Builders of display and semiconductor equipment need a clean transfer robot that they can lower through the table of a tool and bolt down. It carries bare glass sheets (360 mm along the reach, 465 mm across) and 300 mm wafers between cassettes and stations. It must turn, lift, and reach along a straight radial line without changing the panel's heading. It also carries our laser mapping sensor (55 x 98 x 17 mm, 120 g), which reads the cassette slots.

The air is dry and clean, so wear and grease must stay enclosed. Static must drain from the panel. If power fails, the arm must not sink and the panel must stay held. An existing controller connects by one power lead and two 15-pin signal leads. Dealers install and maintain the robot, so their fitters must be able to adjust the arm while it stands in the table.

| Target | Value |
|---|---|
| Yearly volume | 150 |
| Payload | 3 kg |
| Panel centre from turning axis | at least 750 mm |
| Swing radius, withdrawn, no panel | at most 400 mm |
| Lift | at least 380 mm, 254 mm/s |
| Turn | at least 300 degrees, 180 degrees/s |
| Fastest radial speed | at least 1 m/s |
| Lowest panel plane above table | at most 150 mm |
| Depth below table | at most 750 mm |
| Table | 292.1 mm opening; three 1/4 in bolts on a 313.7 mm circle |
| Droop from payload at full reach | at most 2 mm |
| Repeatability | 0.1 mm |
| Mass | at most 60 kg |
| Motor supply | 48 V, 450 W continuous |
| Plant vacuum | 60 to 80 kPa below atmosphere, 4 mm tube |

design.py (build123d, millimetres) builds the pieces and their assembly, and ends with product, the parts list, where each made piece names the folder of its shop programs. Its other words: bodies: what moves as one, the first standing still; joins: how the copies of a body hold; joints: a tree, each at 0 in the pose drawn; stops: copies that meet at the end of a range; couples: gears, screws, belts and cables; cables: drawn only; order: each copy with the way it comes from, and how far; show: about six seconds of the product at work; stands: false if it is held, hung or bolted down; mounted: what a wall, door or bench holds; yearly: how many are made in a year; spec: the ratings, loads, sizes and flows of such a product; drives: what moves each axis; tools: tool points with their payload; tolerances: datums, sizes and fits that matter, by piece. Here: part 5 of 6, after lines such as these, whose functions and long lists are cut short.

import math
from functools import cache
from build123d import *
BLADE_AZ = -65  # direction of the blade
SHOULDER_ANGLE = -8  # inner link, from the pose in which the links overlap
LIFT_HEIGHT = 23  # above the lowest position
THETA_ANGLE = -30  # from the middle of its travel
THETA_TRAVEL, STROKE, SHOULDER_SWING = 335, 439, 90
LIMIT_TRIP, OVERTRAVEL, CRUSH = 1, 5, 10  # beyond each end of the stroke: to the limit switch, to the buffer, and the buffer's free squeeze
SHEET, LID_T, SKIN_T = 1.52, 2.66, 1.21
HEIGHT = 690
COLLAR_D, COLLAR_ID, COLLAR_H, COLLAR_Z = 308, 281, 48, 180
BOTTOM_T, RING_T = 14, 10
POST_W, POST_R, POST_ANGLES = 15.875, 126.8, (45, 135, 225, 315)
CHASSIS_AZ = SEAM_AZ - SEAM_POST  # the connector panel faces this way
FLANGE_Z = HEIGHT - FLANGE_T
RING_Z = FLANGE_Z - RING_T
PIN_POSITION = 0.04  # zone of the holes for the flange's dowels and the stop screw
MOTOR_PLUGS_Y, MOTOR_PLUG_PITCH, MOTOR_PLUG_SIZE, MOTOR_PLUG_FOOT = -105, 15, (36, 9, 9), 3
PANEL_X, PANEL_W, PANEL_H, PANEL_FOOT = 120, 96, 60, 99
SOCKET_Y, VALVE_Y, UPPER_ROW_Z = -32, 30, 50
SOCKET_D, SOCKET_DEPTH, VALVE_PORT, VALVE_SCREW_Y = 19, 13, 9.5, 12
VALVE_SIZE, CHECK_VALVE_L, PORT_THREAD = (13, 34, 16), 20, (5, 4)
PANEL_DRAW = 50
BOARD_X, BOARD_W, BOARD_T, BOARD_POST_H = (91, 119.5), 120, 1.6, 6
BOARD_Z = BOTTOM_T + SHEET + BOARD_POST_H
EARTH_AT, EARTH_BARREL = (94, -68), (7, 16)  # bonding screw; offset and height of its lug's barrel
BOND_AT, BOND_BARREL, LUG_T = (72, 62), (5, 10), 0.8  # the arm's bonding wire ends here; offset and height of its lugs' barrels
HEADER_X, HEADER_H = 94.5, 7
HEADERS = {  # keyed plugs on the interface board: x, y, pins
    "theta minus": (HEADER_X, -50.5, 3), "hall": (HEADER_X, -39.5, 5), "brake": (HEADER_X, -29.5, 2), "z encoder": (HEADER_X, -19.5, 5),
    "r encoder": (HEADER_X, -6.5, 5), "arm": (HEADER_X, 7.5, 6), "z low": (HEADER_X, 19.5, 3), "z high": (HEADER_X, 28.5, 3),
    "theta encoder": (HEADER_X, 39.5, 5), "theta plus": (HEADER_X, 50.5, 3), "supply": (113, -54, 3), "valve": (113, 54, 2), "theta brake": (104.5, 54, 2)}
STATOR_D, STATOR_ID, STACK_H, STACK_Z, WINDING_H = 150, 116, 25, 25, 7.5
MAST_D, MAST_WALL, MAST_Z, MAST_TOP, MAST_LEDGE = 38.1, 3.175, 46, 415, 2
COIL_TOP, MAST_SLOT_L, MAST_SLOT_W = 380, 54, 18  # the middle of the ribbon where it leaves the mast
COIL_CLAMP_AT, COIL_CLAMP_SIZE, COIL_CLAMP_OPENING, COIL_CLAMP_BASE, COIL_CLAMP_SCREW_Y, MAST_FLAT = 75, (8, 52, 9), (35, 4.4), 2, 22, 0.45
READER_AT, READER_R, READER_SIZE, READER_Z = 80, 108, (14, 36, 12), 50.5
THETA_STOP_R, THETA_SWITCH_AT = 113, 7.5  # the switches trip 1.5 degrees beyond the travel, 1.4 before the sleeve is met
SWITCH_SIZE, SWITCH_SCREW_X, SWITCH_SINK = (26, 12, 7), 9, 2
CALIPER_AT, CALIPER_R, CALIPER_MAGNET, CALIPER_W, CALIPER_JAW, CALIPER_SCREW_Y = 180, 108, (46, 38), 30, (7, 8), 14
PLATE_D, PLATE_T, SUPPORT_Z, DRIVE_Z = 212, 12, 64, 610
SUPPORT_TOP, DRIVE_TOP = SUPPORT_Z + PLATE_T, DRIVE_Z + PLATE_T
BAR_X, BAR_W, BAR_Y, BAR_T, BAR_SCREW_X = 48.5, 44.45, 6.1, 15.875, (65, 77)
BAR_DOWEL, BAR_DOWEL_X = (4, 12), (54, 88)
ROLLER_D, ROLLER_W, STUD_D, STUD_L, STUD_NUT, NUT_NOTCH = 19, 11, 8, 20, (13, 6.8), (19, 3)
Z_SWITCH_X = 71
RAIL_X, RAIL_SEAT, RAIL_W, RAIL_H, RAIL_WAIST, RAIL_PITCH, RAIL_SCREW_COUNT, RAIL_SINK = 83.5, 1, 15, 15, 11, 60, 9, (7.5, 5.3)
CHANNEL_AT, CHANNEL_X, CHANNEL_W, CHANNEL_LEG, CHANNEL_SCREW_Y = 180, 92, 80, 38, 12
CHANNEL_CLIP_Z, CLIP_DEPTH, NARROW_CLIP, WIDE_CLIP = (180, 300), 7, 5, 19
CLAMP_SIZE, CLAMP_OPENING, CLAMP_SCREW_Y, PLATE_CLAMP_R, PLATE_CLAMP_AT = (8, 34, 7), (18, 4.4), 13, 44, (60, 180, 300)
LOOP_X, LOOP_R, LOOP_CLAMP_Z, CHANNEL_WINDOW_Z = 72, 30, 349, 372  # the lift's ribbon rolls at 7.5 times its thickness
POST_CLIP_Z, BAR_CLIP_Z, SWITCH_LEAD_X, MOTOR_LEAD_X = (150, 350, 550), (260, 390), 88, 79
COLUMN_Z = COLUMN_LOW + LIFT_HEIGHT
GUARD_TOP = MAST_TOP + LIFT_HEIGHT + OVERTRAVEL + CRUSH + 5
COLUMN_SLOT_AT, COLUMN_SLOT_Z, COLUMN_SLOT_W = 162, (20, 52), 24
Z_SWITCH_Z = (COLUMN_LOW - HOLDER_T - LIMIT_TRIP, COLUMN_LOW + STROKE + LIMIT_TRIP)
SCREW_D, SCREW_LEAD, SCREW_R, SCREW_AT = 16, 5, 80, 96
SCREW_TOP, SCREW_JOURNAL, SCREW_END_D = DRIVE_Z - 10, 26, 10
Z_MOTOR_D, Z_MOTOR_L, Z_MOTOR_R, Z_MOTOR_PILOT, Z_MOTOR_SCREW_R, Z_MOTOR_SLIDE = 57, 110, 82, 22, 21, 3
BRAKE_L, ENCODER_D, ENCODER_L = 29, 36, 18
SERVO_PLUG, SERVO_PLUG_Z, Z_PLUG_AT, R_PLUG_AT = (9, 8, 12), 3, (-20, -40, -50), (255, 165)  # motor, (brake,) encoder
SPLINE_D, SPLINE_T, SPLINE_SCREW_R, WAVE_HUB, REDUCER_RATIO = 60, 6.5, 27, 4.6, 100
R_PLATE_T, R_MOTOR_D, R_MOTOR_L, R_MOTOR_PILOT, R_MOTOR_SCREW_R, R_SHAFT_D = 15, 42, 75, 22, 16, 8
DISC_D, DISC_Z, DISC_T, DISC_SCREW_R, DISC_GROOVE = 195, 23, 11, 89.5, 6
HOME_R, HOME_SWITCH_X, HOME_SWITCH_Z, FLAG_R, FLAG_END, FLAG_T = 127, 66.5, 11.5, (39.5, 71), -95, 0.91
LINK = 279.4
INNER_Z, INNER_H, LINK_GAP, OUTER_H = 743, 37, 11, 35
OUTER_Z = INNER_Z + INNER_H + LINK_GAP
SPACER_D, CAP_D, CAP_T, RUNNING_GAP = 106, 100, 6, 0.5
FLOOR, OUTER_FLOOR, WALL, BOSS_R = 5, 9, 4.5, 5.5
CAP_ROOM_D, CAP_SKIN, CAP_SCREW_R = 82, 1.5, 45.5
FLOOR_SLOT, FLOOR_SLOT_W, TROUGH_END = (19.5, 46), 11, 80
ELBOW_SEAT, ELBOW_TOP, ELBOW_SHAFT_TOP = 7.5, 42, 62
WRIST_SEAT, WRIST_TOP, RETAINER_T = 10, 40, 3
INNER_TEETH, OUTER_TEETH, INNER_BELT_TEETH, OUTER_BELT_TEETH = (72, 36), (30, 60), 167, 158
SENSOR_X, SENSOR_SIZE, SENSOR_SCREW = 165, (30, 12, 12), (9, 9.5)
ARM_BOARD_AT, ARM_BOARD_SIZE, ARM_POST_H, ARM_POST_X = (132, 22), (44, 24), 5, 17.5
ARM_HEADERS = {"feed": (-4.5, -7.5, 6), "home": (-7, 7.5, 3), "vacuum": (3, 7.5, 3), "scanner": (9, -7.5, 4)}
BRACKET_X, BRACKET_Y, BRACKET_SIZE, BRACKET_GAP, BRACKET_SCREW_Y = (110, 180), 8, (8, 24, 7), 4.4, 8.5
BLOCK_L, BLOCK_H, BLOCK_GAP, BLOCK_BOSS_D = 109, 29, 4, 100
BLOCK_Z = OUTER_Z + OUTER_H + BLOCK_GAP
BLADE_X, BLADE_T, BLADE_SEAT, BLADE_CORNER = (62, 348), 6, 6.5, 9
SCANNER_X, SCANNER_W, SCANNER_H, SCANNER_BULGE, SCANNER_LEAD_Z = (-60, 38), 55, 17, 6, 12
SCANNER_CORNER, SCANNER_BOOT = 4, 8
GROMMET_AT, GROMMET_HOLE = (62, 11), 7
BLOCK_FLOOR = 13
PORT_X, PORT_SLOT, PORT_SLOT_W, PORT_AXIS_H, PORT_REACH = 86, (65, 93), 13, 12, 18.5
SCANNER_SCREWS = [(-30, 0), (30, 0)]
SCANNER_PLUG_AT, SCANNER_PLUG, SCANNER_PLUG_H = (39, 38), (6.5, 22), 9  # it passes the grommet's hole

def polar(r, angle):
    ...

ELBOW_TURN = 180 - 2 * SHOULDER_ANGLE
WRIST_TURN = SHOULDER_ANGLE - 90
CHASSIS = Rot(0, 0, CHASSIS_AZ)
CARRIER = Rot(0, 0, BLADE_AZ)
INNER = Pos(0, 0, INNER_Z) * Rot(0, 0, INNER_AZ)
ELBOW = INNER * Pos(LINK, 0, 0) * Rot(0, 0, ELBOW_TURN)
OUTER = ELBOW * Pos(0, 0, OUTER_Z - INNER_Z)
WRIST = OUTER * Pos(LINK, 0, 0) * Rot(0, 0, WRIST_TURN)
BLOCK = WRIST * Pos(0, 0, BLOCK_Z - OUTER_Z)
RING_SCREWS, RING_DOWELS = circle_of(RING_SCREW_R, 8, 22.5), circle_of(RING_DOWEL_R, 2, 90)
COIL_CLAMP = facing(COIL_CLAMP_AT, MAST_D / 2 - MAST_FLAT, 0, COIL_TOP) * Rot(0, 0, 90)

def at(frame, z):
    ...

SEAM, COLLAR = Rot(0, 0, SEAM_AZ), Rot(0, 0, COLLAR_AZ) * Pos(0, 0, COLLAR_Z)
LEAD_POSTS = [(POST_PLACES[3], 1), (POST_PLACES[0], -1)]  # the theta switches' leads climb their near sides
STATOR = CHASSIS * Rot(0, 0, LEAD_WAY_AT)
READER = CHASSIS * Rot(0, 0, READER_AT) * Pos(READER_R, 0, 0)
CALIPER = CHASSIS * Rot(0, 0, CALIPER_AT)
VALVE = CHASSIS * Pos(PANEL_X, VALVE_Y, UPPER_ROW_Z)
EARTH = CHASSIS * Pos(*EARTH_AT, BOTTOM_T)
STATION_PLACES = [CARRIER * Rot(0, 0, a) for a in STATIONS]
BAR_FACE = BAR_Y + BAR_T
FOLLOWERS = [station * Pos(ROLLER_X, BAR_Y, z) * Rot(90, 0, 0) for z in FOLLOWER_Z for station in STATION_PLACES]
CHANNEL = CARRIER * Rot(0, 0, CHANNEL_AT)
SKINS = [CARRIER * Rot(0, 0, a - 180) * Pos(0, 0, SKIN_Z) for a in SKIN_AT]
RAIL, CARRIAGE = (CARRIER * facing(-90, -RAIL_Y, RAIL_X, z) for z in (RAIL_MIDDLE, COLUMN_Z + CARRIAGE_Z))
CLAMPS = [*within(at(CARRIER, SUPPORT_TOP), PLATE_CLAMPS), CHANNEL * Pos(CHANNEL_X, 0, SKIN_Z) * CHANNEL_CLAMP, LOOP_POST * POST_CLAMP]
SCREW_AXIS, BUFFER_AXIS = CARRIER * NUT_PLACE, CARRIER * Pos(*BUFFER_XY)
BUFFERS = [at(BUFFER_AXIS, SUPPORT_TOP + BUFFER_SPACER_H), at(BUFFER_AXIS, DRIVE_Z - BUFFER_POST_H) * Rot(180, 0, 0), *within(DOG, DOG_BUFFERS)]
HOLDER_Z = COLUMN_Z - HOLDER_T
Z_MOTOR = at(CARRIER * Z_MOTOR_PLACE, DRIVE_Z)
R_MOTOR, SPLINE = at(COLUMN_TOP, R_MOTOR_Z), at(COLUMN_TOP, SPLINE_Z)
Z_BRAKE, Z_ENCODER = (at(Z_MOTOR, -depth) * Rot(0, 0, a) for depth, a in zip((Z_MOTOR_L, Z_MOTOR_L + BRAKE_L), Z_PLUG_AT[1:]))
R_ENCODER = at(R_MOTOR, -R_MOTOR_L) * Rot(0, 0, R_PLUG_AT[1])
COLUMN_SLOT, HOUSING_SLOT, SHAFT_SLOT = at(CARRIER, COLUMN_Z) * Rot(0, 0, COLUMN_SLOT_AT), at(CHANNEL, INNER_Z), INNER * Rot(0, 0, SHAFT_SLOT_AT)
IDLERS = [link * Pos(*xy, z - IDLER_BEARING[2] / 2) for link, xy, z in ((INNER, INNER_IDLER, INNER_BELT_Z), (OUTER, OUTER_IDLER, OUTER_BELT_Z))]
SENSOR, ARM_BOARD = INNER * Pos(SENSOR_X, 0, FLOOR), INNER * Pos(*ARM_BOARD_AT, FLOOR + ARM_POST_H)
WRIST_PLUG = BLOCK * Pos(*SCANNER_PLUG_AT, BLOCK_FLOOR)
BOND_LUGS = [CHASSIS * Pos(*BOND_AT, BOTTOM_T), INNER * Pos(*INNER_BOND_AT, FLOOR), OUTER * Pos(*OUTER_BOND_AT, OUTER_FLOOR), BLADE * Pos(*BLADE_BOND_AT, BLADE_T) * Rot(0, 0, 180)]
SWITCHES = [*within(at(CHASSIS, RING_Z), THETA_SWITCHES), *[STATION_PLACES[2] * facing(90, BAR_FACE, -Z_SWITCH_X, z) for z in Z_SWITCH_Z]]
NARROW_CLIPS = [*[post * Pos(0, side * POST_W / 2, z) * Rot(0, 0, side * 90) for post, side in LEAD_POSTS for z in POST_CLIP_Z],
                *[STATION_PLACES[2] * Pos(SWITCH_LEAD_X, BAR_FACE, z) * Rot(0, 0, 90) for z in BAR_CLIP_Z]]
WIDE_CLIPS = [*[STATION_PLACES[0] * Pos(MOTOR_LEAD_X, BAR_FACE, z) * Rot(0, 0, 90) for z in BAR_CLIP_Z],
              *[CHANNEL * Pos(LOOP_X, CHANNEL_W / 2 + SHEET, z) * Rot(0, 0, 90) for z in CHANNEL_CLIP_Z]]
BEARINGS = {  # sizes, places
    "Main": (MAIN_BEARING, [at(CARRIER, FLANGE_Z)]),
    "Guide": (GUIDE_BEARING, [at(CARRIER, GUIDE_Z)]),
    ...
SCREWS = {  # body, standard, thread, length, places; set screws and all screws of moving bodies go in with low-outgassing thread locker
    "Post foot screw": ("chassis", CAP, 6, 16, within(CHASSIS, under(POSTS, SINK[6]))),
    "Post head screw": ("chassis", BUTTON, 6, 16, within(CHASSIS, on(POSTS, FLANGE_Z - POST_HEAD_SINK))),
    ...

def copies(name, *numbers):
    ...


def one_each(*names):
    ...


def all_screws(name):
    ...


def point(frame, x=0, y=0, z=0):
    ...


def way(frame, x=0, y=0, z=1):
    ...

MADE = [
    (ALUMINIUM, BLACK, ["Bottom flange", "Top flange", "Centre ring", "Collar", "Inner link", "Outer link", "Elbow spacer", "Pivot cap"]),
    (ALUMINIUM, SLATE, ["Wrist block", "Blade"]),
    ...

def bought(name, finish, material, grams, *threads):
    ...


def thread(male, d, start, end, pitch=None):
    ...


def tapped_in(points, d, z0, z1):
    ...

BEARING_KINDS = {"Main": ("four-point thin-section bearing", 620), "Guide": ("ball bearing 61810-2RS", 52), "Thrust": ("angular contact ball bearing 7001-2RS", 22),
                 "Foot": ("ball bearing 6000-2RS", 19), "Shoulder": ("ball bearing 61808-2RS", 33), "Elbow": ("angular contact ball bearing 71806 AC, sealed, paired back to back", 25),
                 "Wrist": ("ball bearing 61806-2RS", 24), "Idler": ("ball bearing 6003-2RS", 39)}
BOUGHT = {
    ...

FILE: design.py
    "Vacuum sensor": bought("in-line vacuum switch, 24 V, 4 mm push-in ports", "light grey plastic", "PBT-GF30", 8),
    "Vacuum elbow": bought("push-in swivel elbow M5, 4 mm tube", "light grey plastic", "PBT-GF30", 5, thread(True, 5, (0, 0, 0), (0, 0, -4))),
    "Elbow liner": bought("PTFE tube 16 x 14, cut to length and flared", "white plastic", "PTFE", 7),
    "Wrist liner": bought("PTFE tube 16 x 14, cut to length and flared", "white plastic", "PTFE", 4),
    "Scanner plug": bought("snap-in sensor plug and socket 6.5 mm, 4 poles, keyed, on a self-adhesive saddle", "black plastic", "PA6", 3),
    "Grommet": bought("split rubber grommet 4 x 7", "black rubber", "rubber", 0.5),
    "Laser scanner": bought("laser mapping sensor DX-40S, 24 V", "black paint", "aluminium", 120, *tapped_in(SCANNER_SCREWS, 3, 0, 8)),
    **{f"{name} {ring} ring": bought("{}, {} x {} x {}".format(kind, *BEARINGS[name][0]), "steel", "steel", round(share * grams))
       for name, (kind, grams) in BEARING_KINDS.items() for ring, share in (("inner", 0.27), ("outer", 0.73))},
    **{name: {"bought": f"{standard} M{size}x{length}", "finish": "blackened steel" if name == "Rim screw" else "stainless steel"}
       for name, (_, standard, size, length, _) in SCREWS.items()}}

THREE, SIX = (1, 2, 3), range(1, len(FOLLOWERS) + 1)
BARS = ["Rail bar-1", *copies("Carrier bar", 1, 2)]
FOOT_DOWELS, RING_POST_DOWELS = copies("Post dowel", 1, 2, 3, 4), copies("Post dowel", 5, 6, 7, 8)
SUPPORT_DOWELS, HEAD_DOWELS, DRIVE_DOWELS = copies("Bar dowel", *SIX), copies("Bar dowel", *[k + 6 for k in SIX]), copies("Drive plate dowel", *SIX)
BODIES = {
    "chassis": one_each("Bottom flange"),
    "carrier": [*one_each("Rotor hub", "Theta rotor", "Theta scale", "Support plate", "Drive plate", "Carrier head", "Centre ring", "Theta dog", "Cable channel", "Buffer post", "Screw housing",
                          "Screw cap", "Thrust shim", "Z motor", "Z brake", "Z encoder", "Z belt", "Main inner ring", "Guide outer ring", "Foot outer ring", "Lift rail",
                          "Dog yoke", "Dog pivot screw", "Buffer spacer"),
                *SUPPORT_DOWELS, *HEAD_DOWELS, *DRIVE_DOWELS, *copies("Carrier skin", 1, 2), *copies("Cable clamp", 1, 2, 3, 4), *copies("Clamp nut", 1, 2),
                *BARS, *copies("Carrier web", *THREE), *copies("Follower stud", *SIX), *copies("Follower nut", *SIX), *copies("Buffer", 1, 2, 3, 4),
                *copies("Thrust outer ring", 1, 2), *copies("Photo switch", 3, 4), *copies("Narrow clip", 7, 8), *copies("Wide clip", 1, 2, 3, 4)],
    "ball screw": [*one_each("Ball screw", "Lock nut", "Z pulley", "Foot inner ring", "Foot circlip"), *copies("Thrust inner ring", 1, 2)],
    "z rotor": ["Z armature-1", "Z pulley-2"],
    "column": [*one_each("Lift column", "Nut holder", "Ball nut", "Grease nipple", "Top ring", "Reducer housing", "Circular spline", "Motor flange", "R motor", "R encoder", "Shoulder pulley",
                         "Home flag", "Reach striker", "Lift carriage", "Rail bracket", "Loop post", "Column edging", "Housing edging", "Shaft seal", "Coil guard", "Guard plug"),
               *copies("Shoulder outer ring", 1, 2), *copies("Spline O-ring", 1, 2), "Cable clamp-5"],
    "r rotor": one_each("R armature", "Wave generator", "Wave generator washer"),
    "inner link": [*one_each("Inner link", "Inner cover", "Inner belt", "Shoulder shaft", "Shoulder disc", "Flexspline", "Vacuum sensor", "Arm board", "Idler eccentric", "Idler inner ring",
                             "Pivot cap", "Elbow shaft", "Fixed pulley", "Elbow liner", "Shoulder shim", "Pivot shim"), *copies("Shoulder inner ring", 1, 2), *copies("Elbow inner ring", 1, 2), *copies("Reach stop pin", 1, 2),
                   *copies("Reach sleeve", 1, 2), *copies("Shoulder dowel", 1, 2), *copies("Arm board post", 1, 2), *one_each("Home switch", "Shaft edging", "Coil tray"),
                   *one_each("Elbow shaft dowel", "Clock dowel"), "Bond lug-2"],
    "outer link": [*one_each("Outer link", "Outer cover", "Outer belt", "Elbow pulley", "Elbow spacer", "Wrist shaft", "Wrist retainer", "Wrist liner"), "Idler eccentric-2", "Idler inner ring-2", "Pivot cap-2", "Pivot shim-2",
                   *copies("Elbow outer ring", 1, 2), *copies("Wrist inner ring", 1, 2), *copies("Hose bracket", 1, 2), "Elbow dowel-1", "Bond lug-3"],
    "wrist": [*one_each("Wrist pulley", "Wrist block", "Wrist cover", "Grommet", "Laser scanner", "Blade", "Closing strip", "Vacuum elbow", "Scanner plug"), *copies("Wrist outer ring", 1, 2),
              *copies("Suction pad", *THREE), *copies("Clock dowel", 2, 3, 4), "Bond lug-4"],
    "inner idler": ["Idler outer ring-1"],
    "outer idler": ["Idler outer ring-2"],
    **{f"roller {k}": copies("Follower roller", k) for k in SIX}}
for screw_name, (screw_body, *_) in SCREWS.items():
    BODIES[screw_body] += all_screws(screw_name)

JOINS = [
    ["Encoder plug-1", "Interface board-1", "solder"], ["Signal socket-1", "Interface board-1", "solder"], ["Foot circlip-1", "Ball screw-1", "snap"],
    ["Theta stator-1", "Stator housing-1", "glue"], ["Theta rotor-1", "Rotor hub-1", "glue"], ["Closing strip-1", "Blade-1", "glue"],
    *[[pad_copy, "Blade-1", "glue"] for pad_copy in copies("Suction pad", *THREE)],
    *[[f"Narrow clip-{k + 1}", holder, "glue"] for k, holder in enumerate(3 * ["Post-4"] + 3 * ["Post-1"] + 2 * BARS[2:])],
    *[[f"Wide clip-{k + 1}", holder, "glue"] for k, holder in enumerate(2 * BARS[:1] + 2 * ["Cable channel-1"])],
    *[[f"{name} edging-1", f"{holder}-1", "glue"] for name, holder in (("Mast", "Cable mast"), ("Column", "Lift column"), ("Housing", "Reducer housing"), ("Shaft", "Shoulder shaft"))],
    ["Cable mast-1", "Spindle-1", "glue"], ["Scanner plug-1", "Wrist block-1", "glue"], ["Shaft seal-1", "Motor flange-1", "press"],
    *[[dowel_copy, f"{holder}-1", "press"] for holder, dowels in (("Bottom flange", FOOT_DOWELS), ("Chassis ring", RING_POST_DOWELS), ("Support plate", SUPPORT_DOWELS),
                                                                  ("Drive plate", DRIVE_DOWELS), ("Carrier head", HEAD_DOWELS)) for dowel_copy in dowels],
    *[[dowel_copy, "Top flange-1", "press"] for dowel_copy in copies("Flange dowel", 1, 2)],
    *[join for k in (1, 2) for join in ([f"Reach stop pin-{k}", "Inner link-1", "press"], [f"Shoulder dowel-{k}", "Shoulder shaft-1", "press"],
                                        [f"Idler inner ring-{k}", f"Idler eccentric-{k}", "press"], [f"Shoulder outer ring-{k}", "Top ring-1", "press"],
                                        [f"Elbow outer ring-{k}", "Elbow pulley-1", "press"], [f"Wrist outer ring-{k}", "Wrist pulley-1", "press"])],
    *[[f"Clock dowel-{k}", f"{holder}-1", "press"] for k, holder in enumerate(("Elbow shaft", "Wrist pulley", "Wrist block", "Wrist block"), 1)],
    ["Elbow shaft dowel-1", "Elbow shaft-1", "press"], ["Elbow dowel-1", "Elbow pulley-1", "press"], ["Coil guard-1", "Nut holder-1", "glue"], ["Guard plug-1", "Coil guard-1", "glue"],
    ["Guide outer ring-1", "Rotor hub-1", "glue"], ["Foot inner ring-1", "Ball screw-1", "press"],
    ["Elbow liner-1", "Elbow shaft-1", "press"], ["Wrist liner-1", "Wrist shaft-1", "press"]]


def hinge(name, parent, body, frame, *limits):
    return {"name": name, "type": "hinge", "on": parent, "moves": body, "at": point(frame), "axis": way(frame), **({"range": list(limits)} if limits else {})}


LIFT_RANGE = [-LIFT_HEIGHT - OVERTRAVEL, STROKE - LIFT_HEIGHT + OVERTRAVEL]  # from buffer to buffer
SHOULDER_RANGE = (-SHOULDER_SWING - SHOULDER_ANGLE, SHOULDER_SWING - SHOULDER_ANGLE)
# Each belt's first pulley is fixed to the member before its link, so the second turns backward on that link.
ELBOW_RATIO, WRIST_RATIO = -INNER_TEETH[0] / INNER_TEETH[1], -OUTER_TEETH[0] / OUTER_TEETH[1]
JOINTS = [
    hinge("theta", "chassis", "carrier", at(CARRIER, FLANGE_Z), -THETA_TRAVEL / 2 - THETA_ANGLE, THETA_TRAVEL / 2 - THETA_ANGLE),
    {"name": "lift", "type": "slide", "on": "carrier", "moves": "column", "at": point(CARRIER, z=DRIVE_Z), "axis": [0, 0, 1], "range": LIFT_RANGE},
    hinge("shoulder", "column", "inner link", INNER, *SHOULDER_RANGE),
    hinge("elbow", "inner link", "outer link", at(ELBOW, ELBOW_SEAT), *sorted(ELBOW_RATIO * a for a in SHOULDER_RANGE)),
    hinge("wrist", "outer link", "wrist", at(WRIST, WRIST_SEAT), *SHOULDER_RANGE),
    hinge("ball screw", "carrier", "ball screw", at(SCREW_AXIS, SCREW_TOP)),
    hinge("z rotor", "carrier", "z rotor", Z_MOTOR),
    hinge("r rotor", "column", "r rotor", R_MOTOR),
    hinge("inner idler", "inner link", "inner idler", IDLERS[0]),
    hinge("outer idler", "outer link", "outer idler", IDLERS[1]),
    *[hinge(f"roller {k}", "carrier", f"roller {k}", at(place, BAR_Y)) for k, place in zip(SIX, FOLLOWERS)]]
COUPLES = [
    {"follows": "ball screw", "drive": "lift", "ratio": -360 / SCREW_LEAD, "between": ["Ball screw-1", "Ball nut-1"], "unit": True},
    {"follows": "z rotor", "drive": "ball screw", "ratio": 1, "between": ["Z pulley-2", "Z pulley-1"], "belt": "Z belt-1"},
    {"follows": "r rotor", "drive": "shoulder", "ratio": -REDUCER_RATIO, "between": ["Wave generator-1", "Flexspline-1"], "unit": True},
    {"follows": "elbow", "drive": "shoulder", "ratio": ELBOW_RATIO, "between": ["Elbow pulley-1", "Shoulder pulley-1"], "belt": "Inner belt-1"},
    {"follows": "wrist", "drive": "elbow", "ratio": WRIST_RATIO, "between": ["Wrist pulley-1", "Fixed pulley-1"], "belt": "Outer belt-1"}]


# ---- Order of assembly ----
ABOVE, BELOW = [0, 0, 1], [0, 0, -1]


def put(names, side=None, travel=0):
    """A name without a number stands for its first copy."""
    names = [name if name.startswith("@") or name.rpartition("-")[2].isdigit() else f"{name}-1" for name in ([names] if isinstance(names, str) else names)]
    return {"put": names, **({"from": side, "travel": travel} if side else {})}


def group(name, steps, side, travel):
    return [{"group": name, "steps": steps}, put(f"@{name}", side, travel)]


def drive_in(name):
    """One step for each direction in which these screws point."""
    _, _, size, length, places = SCREWS[name]
    sides = {}
    for copy, place in zip(all_screws(name), places):
        sides.setdefault(tuple(way(place)), []).append(copy)
    return [put(names, list(side), length + 2 * size) for side, names in sides.items()]


def bearing(name, k, side, travel):
    return put([f"{name} inner ring-{k}", f"{name} outer ring-{k}"], side, travel)


def follower(k):
    return [put([f"Follower stud-{k}", f"Follower roller-{k}"], way(FOLLOWERS[k - 1]), STUD_L + 2), put(f"Follower nut-{k}", way(FOLLOWERS[k - 1], z=-1), 8)]


def clips(name, places, *numbers):
    return [put(f"{name}-{k}", way(places[k - 1], 1, 0, 0), 10) for k in numbers]


def idler(k, screw):
    return [*group(f"idler {k}", [put(f"Idler eccentric-{k}"), bearing("Idler", k, BELOW, 15)], ABOVE, 40), *drive_in(screw)]


def pulley_on_bearings(name, dowel):
    return group(f"{name.lower()} pulley", [put(f"{name} pulley"), bearing(name, 1, BELOW, 12), bearing(name, 2, ABOVE, 12), put(dowel, ABOVE, 8)], ABOVE, 70)


def bond_lug(k, screw):
    return [put(f"Bond lug-{k}", ABOVE, 30), *drive_in(screw)]


def onto_dowels(name, steps, station):
    """Comes in from outside, above its dowels, and is set down on them."""
    return [{"group": name, "steps": steps}, {"put": [f"@{name}"], "path": [[0, 0, BAR_DOWEL[1] / 2 + 1], way(station, 80, 0, 0)]}]


def edging(name, slot):
    return put(f"{name} edging", way(slot, 1, 0, 0), 20)


OUTWARD, INWARD = way(CHASSIS, 1, 0, 0), way(CHASSIS, -1, 0, 0)
LIFT_GROUP = [
    put("Lift column"), edging("Column", COLUMN_SLOT),
    *group("holder", [put("Nut holder"), put("Coil guard", ABOVE, 15), put("Guard plug", ABOVE, 15)], BELOW, GUARD_TOP - HOLDER_Z), *drive_in("Holder screw"),
    *group("loop post", [put("Loop post"), put("Cable clamp-5", way(CLAMPS[4]), 10), *drive_in("Loop clamp screw")], ABOVE, 10), *drive_in("Loop post screw"),
    put(["Ball screw", "Ball nut"], BELOW, 720), *drive_in("Ball nut screw"), put("Grease nipple", ABOVE, 10), bearing("Foot", 1, BELOW, 15), put("Foot circlip", BELOW, 10)]
# The carriage is slid up its rail to uncover the last screw.
COVERED_SCREW = min(zip(all_screws("Rail screw"), SCREWS["Rail screw"][-1]), key=lambda screw: abs(screw[1].position.Z - CARRIAGE.position.Z))[0]
RAIL_STEPS = [put(["Lift rail", "Lift carriage"], way(RAIL), 10), put([name for name in all_screws("Rail screw") if name != COVERED_SCREW], way(RAIL), 30),
              {**put(COVERED_SCREW, way(RAIL), 30), "aside": {"Lift carriage-1": [0, 0, RAIL_PITCH]}}]
BAR_FITTINGS = [[*RAIL_STEPS, put("Rail bracket", way(RAIL), 10), *drive_in("Carriage screw"), *clips("Wide clip", WIDE_CLIPS, 1, 2)],
                [], [put(copies("Photo switch", 3, 4), way(SWITCHES[2]), 10), *drive_in("Z switch screw"), *clips("Narrow clip", NARROW_CLIPS, 7, 8)]]
CHANNEL_GROUP = [
    put("Cable channel"), *clips("Wide clip", WIDE_CLIPS, 3, 4), put("Cable clamp-4", way(CLAMPS[3]), 10), put(copies("Clamp nut", 1, 2), way(CLAMPS[3], z=-1), 8), *drive_in("Channel clamp screw")]
# The Z pulleys are laid loose into their belt and go on together; the motor's screws are tightened last.
Z_BELT_GROUP = [put(copies("Z pulley", 1, 2)), {"put": ["Z belt-1"], "in_place": "threaded"}]
HEAD_GROUP = [
    put("Carrier head"), put(HEAD_DOWELS, BELOW, 10), *group("yoke", [put("Dog yoke"), *[put(f"Buffer-{k}", way(BUFFERS[k - 1]), 11) for k in (3, 4)]], BELOW, 12), *drive_in("Dog screw"),
    put("Theta dog", BELOW, 20), put("Dog pivot screw", BELOW, 45)]
CARRIER_GROUP = [
    put("Support plate"), put(SUPPORT_DOWELS, ABOVE, 10), put("Buffer spacer", ABOVE, 5), put("Buffer", ABOVE, 15),
    *group("rotor", [put("Rotor hub"), put("Theta rotor", BELOW, 35), bearing("Guide", 1, BELOW, 15)], BELOW, 10), *drive_in("Hub screw"),
    put(copies("Cable clamp", *THREE), ABOVE, 10), *drive_in("Plate clamp screw"), *group("lift", LIFT_GROUP, ABOVE, 30),
    *[step for k in THREE for step in onto_dowels(f"bar {k}", [put(BARS[k - 1]), *follower(k), *BAR_FITTINGS[k - 1]], STATION_PLACES[k - 1])], *drive_in("Bar screw"),
    *drive_in("Rail bracket screw"), put("Theta scale", BELOW, 50), *drive_in("Scale screw"),
    *group("z drive", [put("Drive plate"), put(DRIVE_DOWELS, ABOVE, 25), put("Screw housing", BELOW, 15), put("Buffer post", BELOW, 12), put("Buffer-2", BELOW, 15),
                       put(["Z motor", "Z armature", "Z brake", "Z encoder"], BELOW, 45), *drive_in("Z motor screw")], ABOVE, 330),
    bearing("Thrust", 1, ABOVE, 55), bearing("Thrust", 2, ABOVE, 45), put("Lock nut", ABOVE, 40), put("Thrust shim", ABOVE, 40), put("Screw cap", ABOVE, 40), *drive_in("Thrust cap screw"),
    *group("z belt", Z_BELT_GROUP, ABOVE, 25), *drive_in("Screw pulley grub"), *drive_in("Motor pulley grub"),
    *[step for k in THREE for step in onto_dowels(f"web {k}", [put(f"Carrier web-{k}"), *follower(k + 3)], STATION_PLACES[k - 1])],
    *group("head", HEAD_GROUP, ABOVE, 120), *drive_in("Head bolt"),
    *group("channel", CHANNEL_GROUP, way(CHANNEL, 1, 0, 0), 60), *drive_in("Channel screw")]
CAGE_GROUP = [
    put("Chassis ring"), put(RING_POST_DOWELS, BELOW, 10), put(copies("Photo switch", 1, 2), BELOW, 25), *drive_in("Theta switch screw"),
    put(copies("Post", 1, 2, 3, 4), BELOW, 10), *drive_in("Post head screw"), *clips("Narrow clip", NARROW_CLIPS, *range(1, 7)),
    *group("top flange", [put("Top flange"), put(copies("Flange dowel", 1, 2), BELOW, 12), *drive_in("Jackscrew"), bearing("Main", 1, BELOW, 20)], ABOVE, 20), *drive_in("Flange screw"),
    *group("theta stop", [put("Theta stop screw"), put("Theta sleeve", ABOVE, 45)], BELOW, 25)]
REACH_GROUP = [
    put("Top ring"), bearing("Shoulder", 1, BELOW, 12), put("Shoulder shaft", BELOW, 75), bearing("Shoulder", 2, ABOVE, 20), put(copies("Shoulder dowel", 1, 2), ABOVE, 12),
    edging("Shaft", SHAFT_SLOT), put("Reducer housing", BELOW, 85), *drive_in("Reducer screw"), edging("Housing", HOUSING_SLOT),
    put("Flexspline", BELOW, 30), *drive_in("Flexspline screw"), put("Spline O-ring", BELOW, 12), put("Circular spline", BELOW, 12),
    *group("r motor", [put("Motor flange"), put(["R motor", "R armature", "R encoder"], BELOW, 25), *drive_in("R motor screw"), put("Shaft seal", ABOVE, 22), put("Spline O-ring-2", ABOVE, 10),
                       put("Wave generator", ABOVE, 15), put("Wave generator washer", ABOVE, 5), *drive_in("Wave generator screw")], BELOW, 15), *drive_in("Spline screw")]

INNER_GROUP = [
    put("Inner link"), *group("elbow shaft", [put("Elbow shaft"), put(["Elbow shaft dowel", "Clock dowel"], ABOVE, 8)], BELOW, 75), *drive_in("Elbow shaft screw"),
    put("Pivot cap", BELOW, 10), *drive_in("Elbow cap screw"),
    put(copies("Reach stop pin", 1, 2), ABOVE, 40), put(copies("Reach sleeve", 1, 2), ABOVE, 35),
    put("Home switch", ABOVE, 30), *drive_in("Home switch screw"), put("Vacuum sensor", ABOVE, 35), *drive_in("Sensor screw"),
    put(copies("Arm board post", 1, 2), ABOVE, 40), put("Arm board", ABOVE, 30), *drive_in("Arm board screw"), *bond_lug(2, "Inner bond screw")]
OUTER_GROUP = [
    put("Outer link"), put("Wrist shaft", BELOW, 45), *drive_in("Wrist shaft screw"), put("Pivot cap-2", BELOW, 10), *drive_in("Wrist cap screw"),
    put(copies("Hose bracket", 1, 2), ABOVE, 35), *drive_in("Bracket screw"), *bond_lug(3, "Outer bond screw")]
HAND_GROUP = [
    put("Wrist block"), put("Scanner plug", ABOVE, 20), put(copies("Clock dowel", 3, 4), BELOW, 12),
    *group("blade", [put("Blade"), put("Closing strip", BELOW, 5), put(copies("Suction pad", *THREE), ABOVE, 5), put("Vacuum elbow", ABOVE, 10), *bond_lug(4, "Blade bond screw")], BELOW, 30),
    *drive_in("Blade screw"), *drive_in("Levelling screw")]
BOARD_GROUP = [put("Interface board"), put(["Encoder plug", "Signal socket"], ABOVE, 5), put(copies("Board post", *THREE), BELOW, 10), put(copies("Board nut", *THREE), ABOVE, 8)]
PANEL_GROUP = [
    put("Connector panel"), put("Power socket", OUTWARD, 20), put("Socket nut", INWARD, 15), *group("board", BOARD_GROUP, INWARD, 45), put(copies("Jack post", 1, 2, 3, 4), OUTWARD, 10),
    put("Vacuum valve", INWARD, 20), *drive_in("Valve screw")]
# The coil is laid and clamped with the column wound up to the top of its stroke, clear of the mast.
RAISED = {name: [0, 0, STROKE - LIFT_HEIGHT] for name in [
    *one_each("Lift column", "Column edging", "Nut holder", "Coil guard", "Guard plug", "Loop post", "Ball nut", "Grease nipple", "Lift carriage", "Rail bracket"), "Cable clamp-5",
    *[copy for screw in ("Holder", "Loop clamp", "Loop post", "Ball nut", "Carriage", "Rail bracket") for copy in all_screws(f"{screw} screw")]]}
COIL_STEPS = [{**step, "aside": RAISED} for step in (put("Coil clamp", way(CHASSIS * COIL_CLAMP), 10), *drive_in("Coil clamp screw"))]
ORDER = [
    put("Bottom flange"), put(FOOT_DOWELS, ABOVE, 10), put("Earth lug", ABOVE, 5), *drive_in("Earth screw"), *bond_lug(1, "Frame bond screw"),
    put("Motor plugs", ABOVE, 10), *drive_in("Motor plug screw"),
    *group("stator", [put("Stator housing"), put(["Theta stator", "Theta windings"], ABOVE, 55)], ABOVE, 60), *drive_in("Stator screw"),
    put("Spindle", ABOVE, 55), *drive_in("Spindle screw"), *group("mast", [put("Cable mast"), edging("Mast", CHASSIS)], ABOVE, 30),
    *group("carrier", CARRIER_GROUP, ABOVE, MAST_TOP), *COIL_STEPS,
    *[put(f"Carrier skin-{k}", way(place, -1, 0, 0), 80) for k, place in enumerate(SKINS, 1)], *drive_in("Skin screw"),
    *group("cage", CAGE_GROUP, ABOVE, INNER_Z), *drive_in("Post foot screw"), put("Centre ring", ABOVE, 65), *drive_in("Centre ring screw"),
    *group("reader", [put("Reader block"), put("Theta reader", ABOVE, 15), *drive_in("Reader screw")], way(READER, 1, 0, 0), 40), *drive_in("Reader block screw"),
    put("Brake shim", way(CALIPER, 1, 0, 0), 55), put("Theta brake", way(CALIPER, 1, 0, 0), 55), *drive_in("Theta brake screw"),
    *group("reach drive", REACH_GROUP, ABOVE, 255), put("Shoulder pulley", ABOVE, 25), *drive_in("Column top screw"),
    *group("inner link", INNER_GROUP, ABOVE, 40), put("Inner belt", ABOVE, 60), *pulley_on_bearings("Elbow", "Elbow dowel"), *idler(1, "Inner idler screw"),
    put("Home flag", ABOVE, 25), *drive_in("Flag screw"), put("Reach striker", ABOVE, 35), *drive_in("Striker screw"),
    put("Shoulder shim", ABOVE, 20), put("Shoulder disc", ABOVE, 25), *drive_in("Shoulder screw"), *drive_in("Disc screw"), put("Inner cover", ABOVE, 35), *drive_in("Inner cover screw"),
    put("Elbow spacer", ABOVE, 30), *group("outer link", OUTER_GROUP, ABOVE, 25), *drive_in("Elbow screw"), *drive_in("Spacer screw"), put("Pivot shim", ABOVE, 45), put("Fixed pulley", ABOVE, 50),
    *pulley_on_bearings("Wrist", "Clock dowel-2"), put("Pivot shim-2", ABOVE, 5), put("Wrist retainer", ABOVE, 10), *drive_in("Retainer screw"), put("Wrist liner", ABOVE, 50),
    put("Outer belt", ABOVE, 40), *idler(2, "Outer idler screw"), put("Coil tray", ABOVE, 20), *drive_in("Fixed pulley screw"), put("Elbow liner", ABOVE, 85),
    put("Outer cover", ABOVE, 20), *drive_in("Outer cover screw"),
    *group("hand", HAND_GROUP, ABOVE, 20), *drive_in("Wrist screw"),
    *group("scanner", [put("Wrist cover"), put("Grommet", ABOVE, 8), put("Laser scanner", ABOVE, 10), *drive_in("Scanner screw")], ABOVE, 10), *drive_in("Wrist cover screw"),
    *group("panel", PANEL_GROUP, OUTWARD, PANEL_DRAW), *drive_in("Panel screw"),
    put("Drum cover", BELOW, HEIGHT), *drive_in("Drum screw"), *drive_in("Rim screw"), put("Seam strip", way(SEAM, 1, 0, 0), 10), *drive_in("Seam screw"),
    put("Collar", BELOW, COLLAR_Z + COLLAR_H + 10), *drive_in("Collar screw"), put("Check valve", OUTWARD, 25)]


# ---- Cables and hose; only the scanner's lead shows. Wherever they move they are high-flex, and bonded side by side as a ribbon ----
BEND = 3.3  # radius of fixed bends, in diameters
POWER_D, HOSE_D, ARM_D, SIGNAL_D, SWITCH_D, PAIR_D, BOND_D = 4, 4, 3.5, 3, 2.5, 2, 1.2
RIBBON, WEB = 4.2, 0.3  # from lane to lane; between the lines of theta's ribbon
DOWN_X, UNDER_Z, OVER_Z = 87.5, 7.3, SUPPORT_TOP + CLAMP_OPENING[1] / 2  # between board and stator; under the stator; over the support plate
SLACK_R, SLACK_Z, SLACK_TURNS = 13.3, 75, 2.5  # loose turns inside the mast, which pay out when the panel is drawn
# Theta's ribbon is 33 wide. Wound to the end of its travel the coil has a pitch of 47 and stands 2 off the mast; unwound it stands 5 off the guard.
COIL_R, COIL_TURNS, COIL_FOOT = 26, 5, 97
INSIDE_R, NECK_COIL_R = 38.5, 21  # between guard and column; round the shoulder shaft, where a full stroke changes it by 2 each way
SPARE_Z, SPARE_PITCH, SPARE_TURNS = GUARD_TOP + 8, 20, 2  # loose turns under the reach drive: it comes 350 out of the column with its leads plugged in
ELBOW_COIL_R, WRIST_COIL_R = (25.5, 46), (25.5, 38)
LANE, VALLEY = 2.3, 1.8  # hose and cable lie this far to each side of a link's middle, and the bonding wire this far out in the valley between them
PLUG_Z, ARM_PLUG_Z = BOARD_Z + BOARD_T + HEADER_H, BOARD_T + HEADER_H
MOTOR_PLUG_Z = BOTTOM_T + MOTOR_PLUG_FOOT + MOTOR_PLUG_SIZE[2] / 2
THETA_LINES = {  # the coil's ribbon from its lower edge up: lane under the stator, clamp on the support plate, place in that clamp, diameter
    "z encoder": (-1, 0, -1, SIGNAL_D), "brake": (-2, 0, 0, SWITCH_D), "z motor": (-4, 0, 1, POWER_D),
    "arm": (2, 1, -1.6, ARM_D), "bond": (3.5, 1, -0.97, BOND_D), "hose": (1, 1, -0.3, HOSE_D), "r encoder": (0, 1, 0.6, SIGNAL_D), "r motor": (-3, 1, 1.5, POWER_D),
    "z low": (3, 2, -0.5, SWITCH_D), "z high": (4, 2, 0.5, SWITCH_D)}
RIBBON_WIDTHS = [d + WEB for *_, d in THETA_LINES.values()]


def via(body, frame, *corners, wide=False):
    """A wide corner is rounded as far as its sides allow."""
    return [(body, (frame * Pos(*corner)).position, wide) for corner in corners]


def coil(bodies, frame, start, end, step=90):
    """The corners of a spiral from one (radius, angle, z) to the other; its halves go with the two bodies."""
    count = math.ceil(abs(end[1] - start[1]) / step)
    out = 1 / math.cos(math.radians(end[1] - start[1]) / count / 2)
    steps = [[a + (b - a) * k / count for a, b in zip(start, end)] for k in range(count + 1)]
    return [corner for k, (r, angle, z) in enumerate(steps) for corner in via(bodies[2 * k > count], frame, (*polar(r * out, angle), z), wide=True)]


def cable(d, finish, corners):
    """Straight from corner to corner, with a round bend at each."""
    def stop(body, place, heading):
        if not through or (Vector(through[-1][1]) - place).length > 1:
            through.append([body, [round(c, 2) for c in place], [round(c, 4) for c in heading]])
    through = []
    sides = [b[1] - a[1] for a, b in zip(corners, corners[1:])]
    stop(*corners[0][:2], sides[0].normalized())
    for (body, corner, wide), before, after in zip(corners[1:], sides, sides[1:]):
        reach = min(before.length, after.length) / 2 if wide else BEND * d * math.tan(math.radians(before.get_angle(after)) / 2)
        stop(body, corner - before.normalized() * reach, before.normalized())
        stop(body, corner + after.normalized() * reach, after.normalized())
    if len(through) > 1 and (Vector(through[-1][1]) - corners[-1][1]).length <= 1:
        through.pop()
    stop(*corners[-1][:2], sides[-1].normalized())
    return {"d": d, "finish": finish, "through": through}


def from_plug(name, d):
    x, y, _ = HEADERS[name]
    return via("chassis", CHASSIS, (x, y, PLUG_Z), (x, y, PLUG_Z + BEND * d + 1))


def spare_loop(centre, r, start, end):
    """A loose turn in the base from one (angle, z) to the other, which pays out when the panel is drawn."""
    return coil(2 * ["chassis"], CHASSIS * Pos(*centre), (r, *start), (r, *end))


def hooked_down(name, d):
    """From a plug, over the board's edge and down behind the stator."""
    x, y, _ = HEADERS[name]
    down_y = y + math.sqrt((2 * BEND * d + 0.1) ** 2 - (x - DOWN_X) ** 2)
    return from_plug(name, d) + via("chassis", CHASSIS, (DOWN_X, down_y, PLUG_Z + BEND * d + 1), (DOWN_X, down_y, UNDER_Z))


def from_socket(dy, dz, x):
    return via("chassis", CHASSIS, *[(along, SOCKET_Y + dy, UPPER_ROW_Z + dz) for along in (PANEL_X + SHEET - SOCKET_DEPTH, x)])


def to_motor_plug(lane):
    """From the power socket round the stator housing, with a loop in hand."""
    y, back, z = MOTOR_PLUGS_Y + lane * MOTOR_PLUG_PITCH, -MOTOR_PLUG_SIZE[0] / 2, MOTOR_PLUG_Z
    return [*from_socket(5 * lane, 0, 97 - 3 * lane), *via("chassis", CHASSIS, (45, y, UPPER_ROW_Z), (back - 20, y, UPPER_ROW_Z), (back - 20, y, z), (back, y, z))]


def from_motor_plug(lane, x):
    return via("chassis", CHASSIS, *[(along, MOTOR_PLUGS_Y + lane * MOTOR_PLUG_PITCH, MOTOR_PLUG_Z) for along in (MOTOR_PLUG_SIZE[0] / 2, x)])


def up_mast(k, top):
    """Loose turns that level out under the slot, and the way out through it to the clamp."""
    sweep, leaves = 360 * SLACK_TURNS + 36 * k, COIL_CLAMP_AT - 142
    count, held = round(sweep / 45), MAST_D / 2 - MAST_FLAT + COIL_CLAMP_BASE + COIL_CLAMP_OPENING[1] / 2
    turns = [(*polar(SLACK_R / math.cos(math.radians(sweep / count / 2)), leaves - sweep * (1 - j / count)), top - (top - SLACK_Z) * (1 - j / count) ** 1.5) for j in range(count + 1)]
    out = [(*polar(held + dr, COIL_CLAMP_AT + a), top) for dr, a in ((-3.3, -74), (0.7, -43), (0.9, -16), (0.9, 16))]
    return [*via("chassis", CHASSIS, (*polar(SLACK_R, leaves - sweep - 20), SLACK_Z - 33)), *via("chassis", CHASSIS, *turns, *out, wide=True)]


def through_theta(name):
    """Under the stator, up the mast, down round it as a coil, and into a clamp on the support plate."""
    k, (lane, clamp, place, _) = list(THETA_LINES).index(name), THETA_LINES[name]
    first, last = COIL_CLAMP_AT + 15, (BLADE_AZ - CHASSIS_AZ + PLATE_CLAMP_AT[0] - 135) % 360 + 360 * COIL_TURNS
    edge, up = COIL_TOP - sum(RIBBON_WIDTHS) / 2, sum(RIBBON_WIDTHS[:k]) + RIBBON_WIDTHS[k] / 2
    fall, further = (edge - COIL_FOOT) / (last - first), PLATE_CLAMP_AT[clamp] - PLATE_CLAMP_AT[0]
    top, foot, y = edge + up, COIL_FOOT + up - fall * further, place * RIBBON
    return [*via("chassis", CHASSIS, (0, RIBBON * lane, UNDER_Z), (0, RIBBON * lane, 26)), *up_mast(k, top), *via("chassis", CHASSIS, (*polar(COIL_R + 1, first + 43), top - 43 * fall), wide=True),
            *coil(["chassis", "carrier"], CHASSIS, (COIL_R, first + 113, top - 113 * fall), (COIL_R, last + further, foot)),
            *via("carrier", clamp_frame(name), (COIL_R, y - 28, (foot + OVER_Z) / 2), (COIL_R, y, OVER_Z), wide=True)]


def clamp_frame(name):
    return CARRIER * Rot(0, 0, PLATE_CLAMP_AT[THETA_LINES[name][1]])


def from_clamp(name, x):
    return through_theta(name) + via("carrier", clamp_frame(name), (x, THETA_LINES[name][2] * RIBBON, OVER_Z))


def to_theta_switch(name, k):
    post, side = LEAD_POSTS[k]
    y, z = side * (POST_W + CLIP_DEPTH) / 2, RING_Z - SWITCH_SIZE[2] / 2
    return [*from_plug(name, SWITCH_D), *via("chassis", post, (0, y, PLUG_Z + BEND * SWITCH_D + 1), (0, y, POST_CLIP_Z[-1] + 30)),
            *via("chassis", CHASSIS * Rot(0, 0, -side * THETA_SWITCH_AT), (POST_R, -side * 20, z - 30), (POST_R, -side * 20, z), (THETA_STOP_R + 6, -side * SWITCH_SIZE[1] / 2, z))]


def into_plug(body, case, d, length):
    """From below, into the plug on a motor, brake or encoder."""
    return via(body, case, *[((d + SERVO_PLUG[0]) / 2, 0, SERVO_PLUG_Z - length - below) for below in (10, 0)])


def to_z_servo(name, case, d, length):
    """Up the back of the rail bar."""
    place = THETA_LINES[name][2]
    x, y = MOTOR_LEAD_X + 5 * place, BAR_FACE + CLIP_DEPTH / 2
    return [*from_clamp(name, 62 + place * RIBBON), *via("carrier", CARRIER, (x, y, OVER_Z), (x, y, case.position.Z - length - 35)), *into_plug("carrier", case, d, length)]


def into_column(name):
    """Up the outside of the channel, in by its window, down round the hanging loop, and from the loop post through the column's slot."""
    place = THETA_LINES[name][2]
    x, outside, fixed = LOOP_X - place * RIBBON, CHANNEL_W / 2 + SHEET + CLIP_DEPTH / 2, (CHANNEL_W - CLAMP_OPENING[1]) / 2
    bow, top, moving = fixed + 2 * BEND * POWER_D + 0.3, CHANNEL_WINDOW_Z + 6, fixed - 2 * LOOP_R
    bottom, level = OVER_Z + 5 + (LIFT_HEIGHT + OVERTRAVEL) / 2, COLUMN_Z + 30 - 1.5 * place  # the loop's foot rises half as far as the column
    return [*from_clamp(name, x), *via("carrier", CHANNEL, (x, outside, OVER_Z), (x, outside, top - 63), (x, bow, top - 33), (x, bow, top), (x, fixed, top)),
            *via("carrier", CHANNEL, (x, fixed, bottom), wide=True), *via("column", CHANNEL, (x, moving, bottom), wide=True), *via("column", CHANNEL, (x, moving, level)), *up_column(name, level)]


def up_column(name, z, turn=0):
    return via("column", CARRIER, (*polar(INSIDE_R, COLUMN_SLOT_AT - 8 * THETA_LINES[name][2] + turn), z))


def spare_turns(name, turns):
    """Up outside the guard, and clockwise round the R servo, in eighths of a turn."""
    z = SPARE_Z + (THETA_LINES["r motor"][2] - THETA_LINES[name][2]) * RIBBON
    corners = [corner for k in range(round(8 * turns) + 1) for corner in up_column(name, z + SPARE_PITCH * k / 8, -45 * k)]
    return into_column(name) + [(body, place, 0 < k < len(corners) - 1) for k, (body, place, _) in enumerate(corners)]


def to_r_servo(name, turns, case, d, length):
    """Into the side of the plug."""
    x, z = (d + SERVO_PLUG[0]) / 2, SERVO_PLUG_Z + SERVO_PLUG[2] / 2 - length
    return [*spare_turns(name, turns), *via("column", case, (x, 16, z), (x, SERVO_PLUG[1] / 2, z))]


def into_arm(name, y, z, out=0):
    """In by the housing's slot, nearly three turns round the shaft's neck, in by its slot, up its bore and out along the disc's groove."""
    top, last, rise, r = DISC_Z + DISC_T - DISC_GROOVE / 2 + out, SHOULDER_ANGLE - 135 + 3 * 360, 23, NECK_COIL_R + out
    return [*spare_turns(name, SPARE_TURNS), *up_column(name, INNER_Z + z), *coil(["column", "inner link"], HOUSING_SLOT, (r, 88, z), (r, last, z + rise)),
            *via("inner link", SHAFT_SLOT, (20 - out, -r, z + rise + 1), (r, 0, z + rise + 11), wide=True),
            *via("inner link", INNER, (-2 - out, y, z + rise + 23), (-2 - out, y, top), (DISC_D / 2 + 6, y, top))]


def through_pivot(body, link, y, out=0):
    """Down through the floor, along inside the cap and up the shaft."""
    low = out / 2 - (CAP_T - CAP_SKIN) / 2
    return via(body, link, (LINK - FLOOR_SLOT[1] + 2 + out, y, FLOOR + 2.2 + out), (LINK - FLOOR_SLOT[0] - 5 + out, y, low), (LINK + 3 - out, y, low), (LINK + 3 - out, y, 16))


def off_pivot(bodies, link, y, z, radii, turned, turns, out=0):
    """Out of a pivot's shaft, and clockwise round it in a flat spiral that ends on the next member, which is turned by that angle."""
    pivot = link * Pos(LINK, 0, 0)
    return [*via(bodies[0], pivot, (3 - out, y, z[0]), (1.5 - radii[0] - out, y, z[1])), *coil(bodies, pivot, (radii[0] + out, 130, z[1]), (radii[1] + out, turned + 135 - 360 * turns, z[1]))]


def over_elbow(y, tray_z, out=0):
    """Through the elbow, two and a half turns on the tray, and under the outer link's first bracket."""
    tray = OUTER_Z - INNER_Z
    return [*through_pivot("inner link", INNER, y, out), *off_pivot(["inner link", "outer link"], INNER, y, (tray + 28.5, tray + tray_z), ELBOW_COIL_R, ELBOW_TURN, 3, out),
            *via("outer link", OUTER, (40, ELBOW_COIL_R[1] + out, tray_z), wide=True),
            *via("outer link", OUTER, (70, BRACKET_Y + 4 - y, tray_z), (BRACKET_X[0] - 12, BRACKET_Y - y, BRACKET_Z + 0.8 * out))]


def over_wrist(y, block_z, out=0):
    """Under the second bracket, through the wrist, and one and a half turns in the block."""
    low = BRACKET_Z + 0.8 * out
    return [*via("outer link", OUTER, (BRACKET_X[1] + 10, BRACKET_Y - y, low), (208, -y, low), (226, -y, FLOOR + 2.2 + out)),
            *through_pivot("outer link", OUTER, -y, out), *off_pivot(["outer link", "wrist"], OUTER, -y, 2 * [BLOCK_Z - OUTER_Z + block_z], WRIST_COIL_R, WRIST_TURN, 1, out)]


def from_lug(k, body, y=0):
    """Up out of a bonding lug's barrel."""
    return via(body, BOND_LUGS[k], *[(BOND_BARREL[0], y, BOND_BARREL[1] + z) for z in (-2, 5)])


def arm_plug(name, z):
    x, y, _ = ARM_HEADERS[name]
    return via("inner link", ARM_BOARD, (x, y, ARM_PLUG_Z), (x, y, z - FLOOR - ARM_POST_H))


SENSOR_PORT_X, SENSOR_AXIS = SENSOR_SIZE[0] / 2 - 8, SENSOR_SIZE[2] / 2
SWITCH_LEAD_Y, HOME_LEAD_Z, BLOCK_LEAD_Z = BAR_FACE + CLIP_DEPTH / 2, HOME_SWITCH_Z + SWITCH_SIZE[2] / 2, BLOCK_FLOOR + 2
BLOCK_HOSE_Z, SCANNER_PLUG_Z, STATOR_LEAD_X = BLADE_SEAT + PORT_AXIS_H, BLOCK_FLOOR + SCANNER_PLUG_H, STATOR_D / 2 - 6
BRACKET_Z, NECK_COIL_Z, TWIN = OUTER_FLOOR + 2.2, -95, BOND_D / 2  # two wires share the lug in each link
WIRE_Z = BRACKET_Z + 0.8 * VALLEY
HOME_LEAD_Y = ARM_BOARD_AT[1] + ARM_HEADERS["home"][1]
CABLES = [
    *[cable(POWER_D, "orange rubber", to_motor_plug(lane)) for lane in (-1, 0, 1)],  # R, theta and Z
    cable(POWER_D, "orange rubber", [*from_motor_plug(0, 0)[:1], *via("chassis", CHASSIS, (50, MOTOR_PLUGS_Y, 17)), *via("chassis", STATOR, (90, -2.5, UNDER_Z), (STATOR_LEAD_X, -2.5, UNDER_Z))]),  # theta motor
    cable(SIGNAL_D, "black rubber", [*from_plug("hall", SIGNAL_D), *via("chassis", STATOR, (108, 4, PLUG_Z + BEND * SIGNAL_D + 1), (108, 4, UNDER_Z), (STATOR_LEAD_X, 2.5, UNDER_Z))]),
    cable(PAIR_D, "green rubber", [*from_socket(-3, 4.5, 100), *via("chassis", CHASSIS, (104, -48, 56)), *spare_loop((102, -66), 11, (-45, 55), (-405, 47)),
                                   *via("chassis", EARTH, (EARTH_BARREL[0] - 9, -10, 29), *[(EARTH_BARREL[0], 0, EARTH_BARREL[1] + z) for z in (9, -4)])]),  # earth
    cable(PAIR_D, "red rubber", [*from_socket(0, -5, 99), *via("chassis", CHASSIS, (99, HEADERS["supply"][1], UPPER_ROW_Z - 5)), *from_plug("supply", PAIR_D)[::-1]]),
    cable(PAIR_D, "red rubber", [*from_plug("valve", PAIR_D)[:1], *via("chassis", CHASSIS, (*HEADERS["valve"][:2], UPPER_ROW_Z), (HEADERS["valve"][0], VALVE_Y + VALVE_SIZE[1] / 2, UPPER_ROW_Z))]),
    cable(SIGNAL_D, "black rubber", [*from_plug("theta encoder", SIGNAL_D), *spare_loop(polar(103, 52), 11, (-115, 35), (-475, 43)),
                                     *via("chassis", READER, (0, -30, READER_Z + 3), (0, -READER_SIZE[1] / 2, READER_Z + 3))]),
    cable(SWITCH_D, "red rubber", [*from_plug("theta brake", SWITCH_D)[:1], *via("chassis", CHASSIS, (*HEADERS["theta brake"][:2], 46), *[(*polar(92, a), 46) for a in (45, 65, 85)]),
                                   *spare_loop(polar(108, 112), 16, (-113, 44), (-473, 36)), *via("chassis", CHASSIS, *[(*polar(96, a), 36) for a in (130, 152)]),
                                   *via("chassis", CALIPER, (CALIPER_R - 8, 2 - CALIPER_MAGNET[0] / 2, 36))]),
    cable(SWITCH_D, "grey rubber", to_theta_switch("theta minus", 0)),
    cable(SWITCH_D, "grey rubber", to_theta_switch("theta plus", 1)),
    cable(POWER_D, "orange rubber", [*from_motor_plug(1, 50), *via("chassis", CHASSIS, (80, -54, MOTOR_PLUG_Z), (89, -33, UNDER_Z)), *to_z_servo("z motor", Z_MOTOR * Rot(0, 0, Z_PLUG_AT[0]), Z_MOTOR_D, Z_MOTOR_L)]),
    cable(SWITCH_D, "red rubber", [*hooked_down("brake", SWITCH_D), *to_z_servo("brake", Z_BRAKE, Z_MOTOR_D - 1, BRAKE_L)]),
    cable(SIGNAL_D, "black rubber", [*hooked_down("z encoder", SIGNAL_D), *to_z_servo("z encoder", Z_ENCODER, ENCODER_D, ENCODER_L)]),
    cable(SWITCH_D, "grey rubber", [*hooked_down("z low", SWITCH_D), *from_clamp("z low", 60),
                                    *via("carrier", STATION_PLACES[2], *[(x, SWITCH_LEAD_Y, Z_SWITCH_Z[0] - SWITCH_SCREW_X) for x in (52, Z_SWITCH_X - SWITCH_SIZE[1] / 2)])]),
    cable(SWITCH_D, "grey rubber", [*hooked_down("z high", SWITCH_D), *from_clamp("z high", 65), *via("carrier", STATION_PLACES[2], (SWITCH_LEAD_X, 44, OVER_Z), (SWITCH_LEAD_X, SWITCH_LEAD_Y, OVER_Z),
                                    (SWITCH_LEAD_X, SWITCH_LEAD_Y, Z_SWITCH_Z[1]), (Z_SWITCH_X + SWITCH_SIZE[1] / 2, SWITCH_LEAD_Y, Z_SWITCH_Z[1]))]),
    cable(POWER_D, "orange rubber", [*from_motor_plug(-1, 42), *via("chassis", CHASSIS, (86, -56, MOTOR_PLUG_Z), (90, -26, UNDER_Z)), *to_r_servo("r motor", SPARE_TURNS + 0.5, R_MOTOR * Rot(0, 0, R_PLUG_AT[0]), R_MOTOR_D, R_MOTOR_L)]),
    cable(SIGNAL_D, "black rubber", [*hooked_down("r encoder", SIGNAL_D), *to_r_servo("r encoder", SPARE_TURNS - 0.25, R_ENCODER, ENCODER_D, ENCODER_L)]),
    cable(ARM_D, "black rubber", [*hooked_down("arm", ARM_D), *into_arm("arm", LANE, NECK_COIL_Z), *arm_plug("feed", DISC_Z + DISC_T - DISC_GROOVE / 2)[::-1]]),
    cable(HOSE_D, "blue rubber", [*via("chassis", VALVE, (5 - VALVE_SIZE[0], 0, 0), (DOWN_X - PANEL_X, 0, 0)), *via("chassis", CHASSIS, (DOWN_X, 19, UNDER_Z)),
                                  *into_arm("hose", -LANE, NECK_COIL_Z + RIBBON), *via("inner link", SENSOR, (-30, 0, SENSOR_AXIS), (-SENSOR_PORT_X, 0, SENSOR_AXIS))]),  # vacuum hose
    cable(HOSE_D, "blue rubber", [*via("inner link", SENSOR, (SENSOR_PORT_X, 0, SENSOR_AXIS), (25, 0, SENSOR_AXIS)), *via("inner link", INNER, (215, -LANE, FLOOR + 2.2)), *over_elbow(-LANE, 29.8),
                                  *over_wrist(-LANE, 19.3), *via("wrist", BLOCK, (18, 34, 19.3), wide=True), *via("wrist", BLOCK, (40, 0, BLOCK_HOSE_Z), (PORT_X - PORT_REACH + 12, 0, BLOCK_HOSE_Z))]),
    cable(SWITCH_D, "grey rubber", [*arm_plug("home", 28), *via("inner link", INNER, (110, HOME_LEAD_Y, 28), (95, HOME_LEAD_Y, HOME_LEAD_Z), (HOME_SWITCH_X, HOME_LEAD_Y, HOME_LEAD_Z),
                                                                (HOME_SWITCH_X, SWITCH_SIZE[0] / 2, HOME_LEAD_Z))]),
    cable(SWITCH_D, "grey rubber", [*arm_plug("vacuum", 28), *via("inner link", SENSOR, (6, 0, 28 - FLOOR), (6, 0, SENSOR_SIZE[2]))]),
    cable(SIGNAL_D, "light grey rubber", [*arm_plug("scanner", 30), *via("inner link", INNER, (180, 14, 30), (215, LANE, FLOOR + 2.2)), *over_elbow(LANE, 26.2), *over_wrist(LANE, 22.9),
                                          *via("wrist", WRIST_PLUG, *[(x, 0, SCANNER_PLUG_H) for x in (-20, -SCANNER_PLUG[1] / 2)])]),
    cable(SIGNAL_D, "light grey rubber", [*via("wrist", WRIST_PLUG, (SCANNER_PLUG[1] / 2, 0, SCANNER_PLUG_H)),
                                          *via("wrist", BLOCK, (GROMMET_AT[0], SCANNER_PLUG_AT[1], SCANNER_PLUG_Z), (*GROMMET_AT, BLOCK_LEAD_Z), (*GROMMET_AT, BLOCK_H + SCANNER_LEAD_Z),
                                               (SCANNER_X[1] + SCANNER_BOOT, 0, BLOCK_H + SCANNER_LEAD_Z))]),
    # The bonding wire: frame to inner link, to outer link, to blade
    cable(BOND_D, "green rubber", [*from_lug(0, "chassis"), *via("chassis", CHASSIS, (DOWN_X - 1, 36, BOTTOM_T + BOND_BARREL[1] + 5), (DOWN_X - 1, 36, UNDER_Z)),
                                   *into_arm("bond", 0, NECK_COIL_Z + RIBBON / 2, VALLEY), *via("inner link", INNER, (140, -15, 26)), *from_lug(1, "inner link", -TWIN)[::-1]]),
    cable(BOND_D, "green rubber", [*from_lug(1, "inner link", TWIN), *via("inner link", INNER, (205, -8, FLOOR + 15), (218, 0, FLOOR + 2.2 + VALLEY)), *over_elbow(0, 27.8, VALLEY),
                                   *via("outer link", OUTER, (BRACKET_X[0] + 12, BRACKET_Y, WIRE_Z), (138, 20, OUTER_FLOOR + 15)), *from_lug(2, "outer link", -TWIN)[::-1]]),
    cable(BOND_D, "green rubber", [*from_lug(2, "outer link", TWIN), *via("outer link", OUTER, (158, 22, OUTER_FLOOR + 15), (BRACKET_X[1] - 12, BRACKET_Y, WIRE_Z)), *over_wrist(0, 21.3, VALLEY),
                                   *via("wrist", BLOCK, (18, 38, 21.3), wide=True), *via("wrist", BLOCK, (48, -10, 23)), *from_lug(3, "wrist")[::-1]])]


def pin_pattern(face, depth):
    """Both dowels and the stop screw pass from the chassis ring into the top flange; each piece has all three holes cut in one set-up."""
    pins = [point(Pos(x, y, depth)) for x, y in [*RING_DOWELS, (THETA_STOP_R, 0)]]
    return {"general": "ISO 2768-mK", "datums": [face, *pins[:2]], "features": [{"at": pin, "position": PIN_POSITION} for pin in pins]}


PICK_RISE, PLACE_RISE = 60, 300
product = {
    "name": "Flat-panel handling robot with laser scanner",
    "yearly": 150,
    "pieces": {**{name: {"folder": name.lower().replace(" ", "_"), "material": material, "finish": finish} for material, finish, names in MADE for name in names}, **BOUGHT},
    "bodies": BODIES,

    "joins": JOINS,
    "joints": JOINTS,
    "couples": COUPLES,
    "stops": [{"joint": "lift", "at": LIFT_RANGE[0], "between": ["Nut holder-1", "Buffer-1"]},
              {"joint": "lift", "at": LIFT_RANGE[1], "between": ["Nut holder-1", "Buffer-2"]}],
    "drives": [{"joint": "theta", "by": ["Theta stator-1", "Theta rotor-1"], "rated": 9, "peak": 20, "speed": 180, "brake": True},
               {"joint": "lift", "by": ["Z motor-1", "Z armature-1"], "rated": 440, "peak": 1250, "speed": 254, "brake": True},
               {"joint": "shoulder", "by": ["R motor-1", "R armature-1"], "rated": 11, "peak": 22, "speed": 120}],
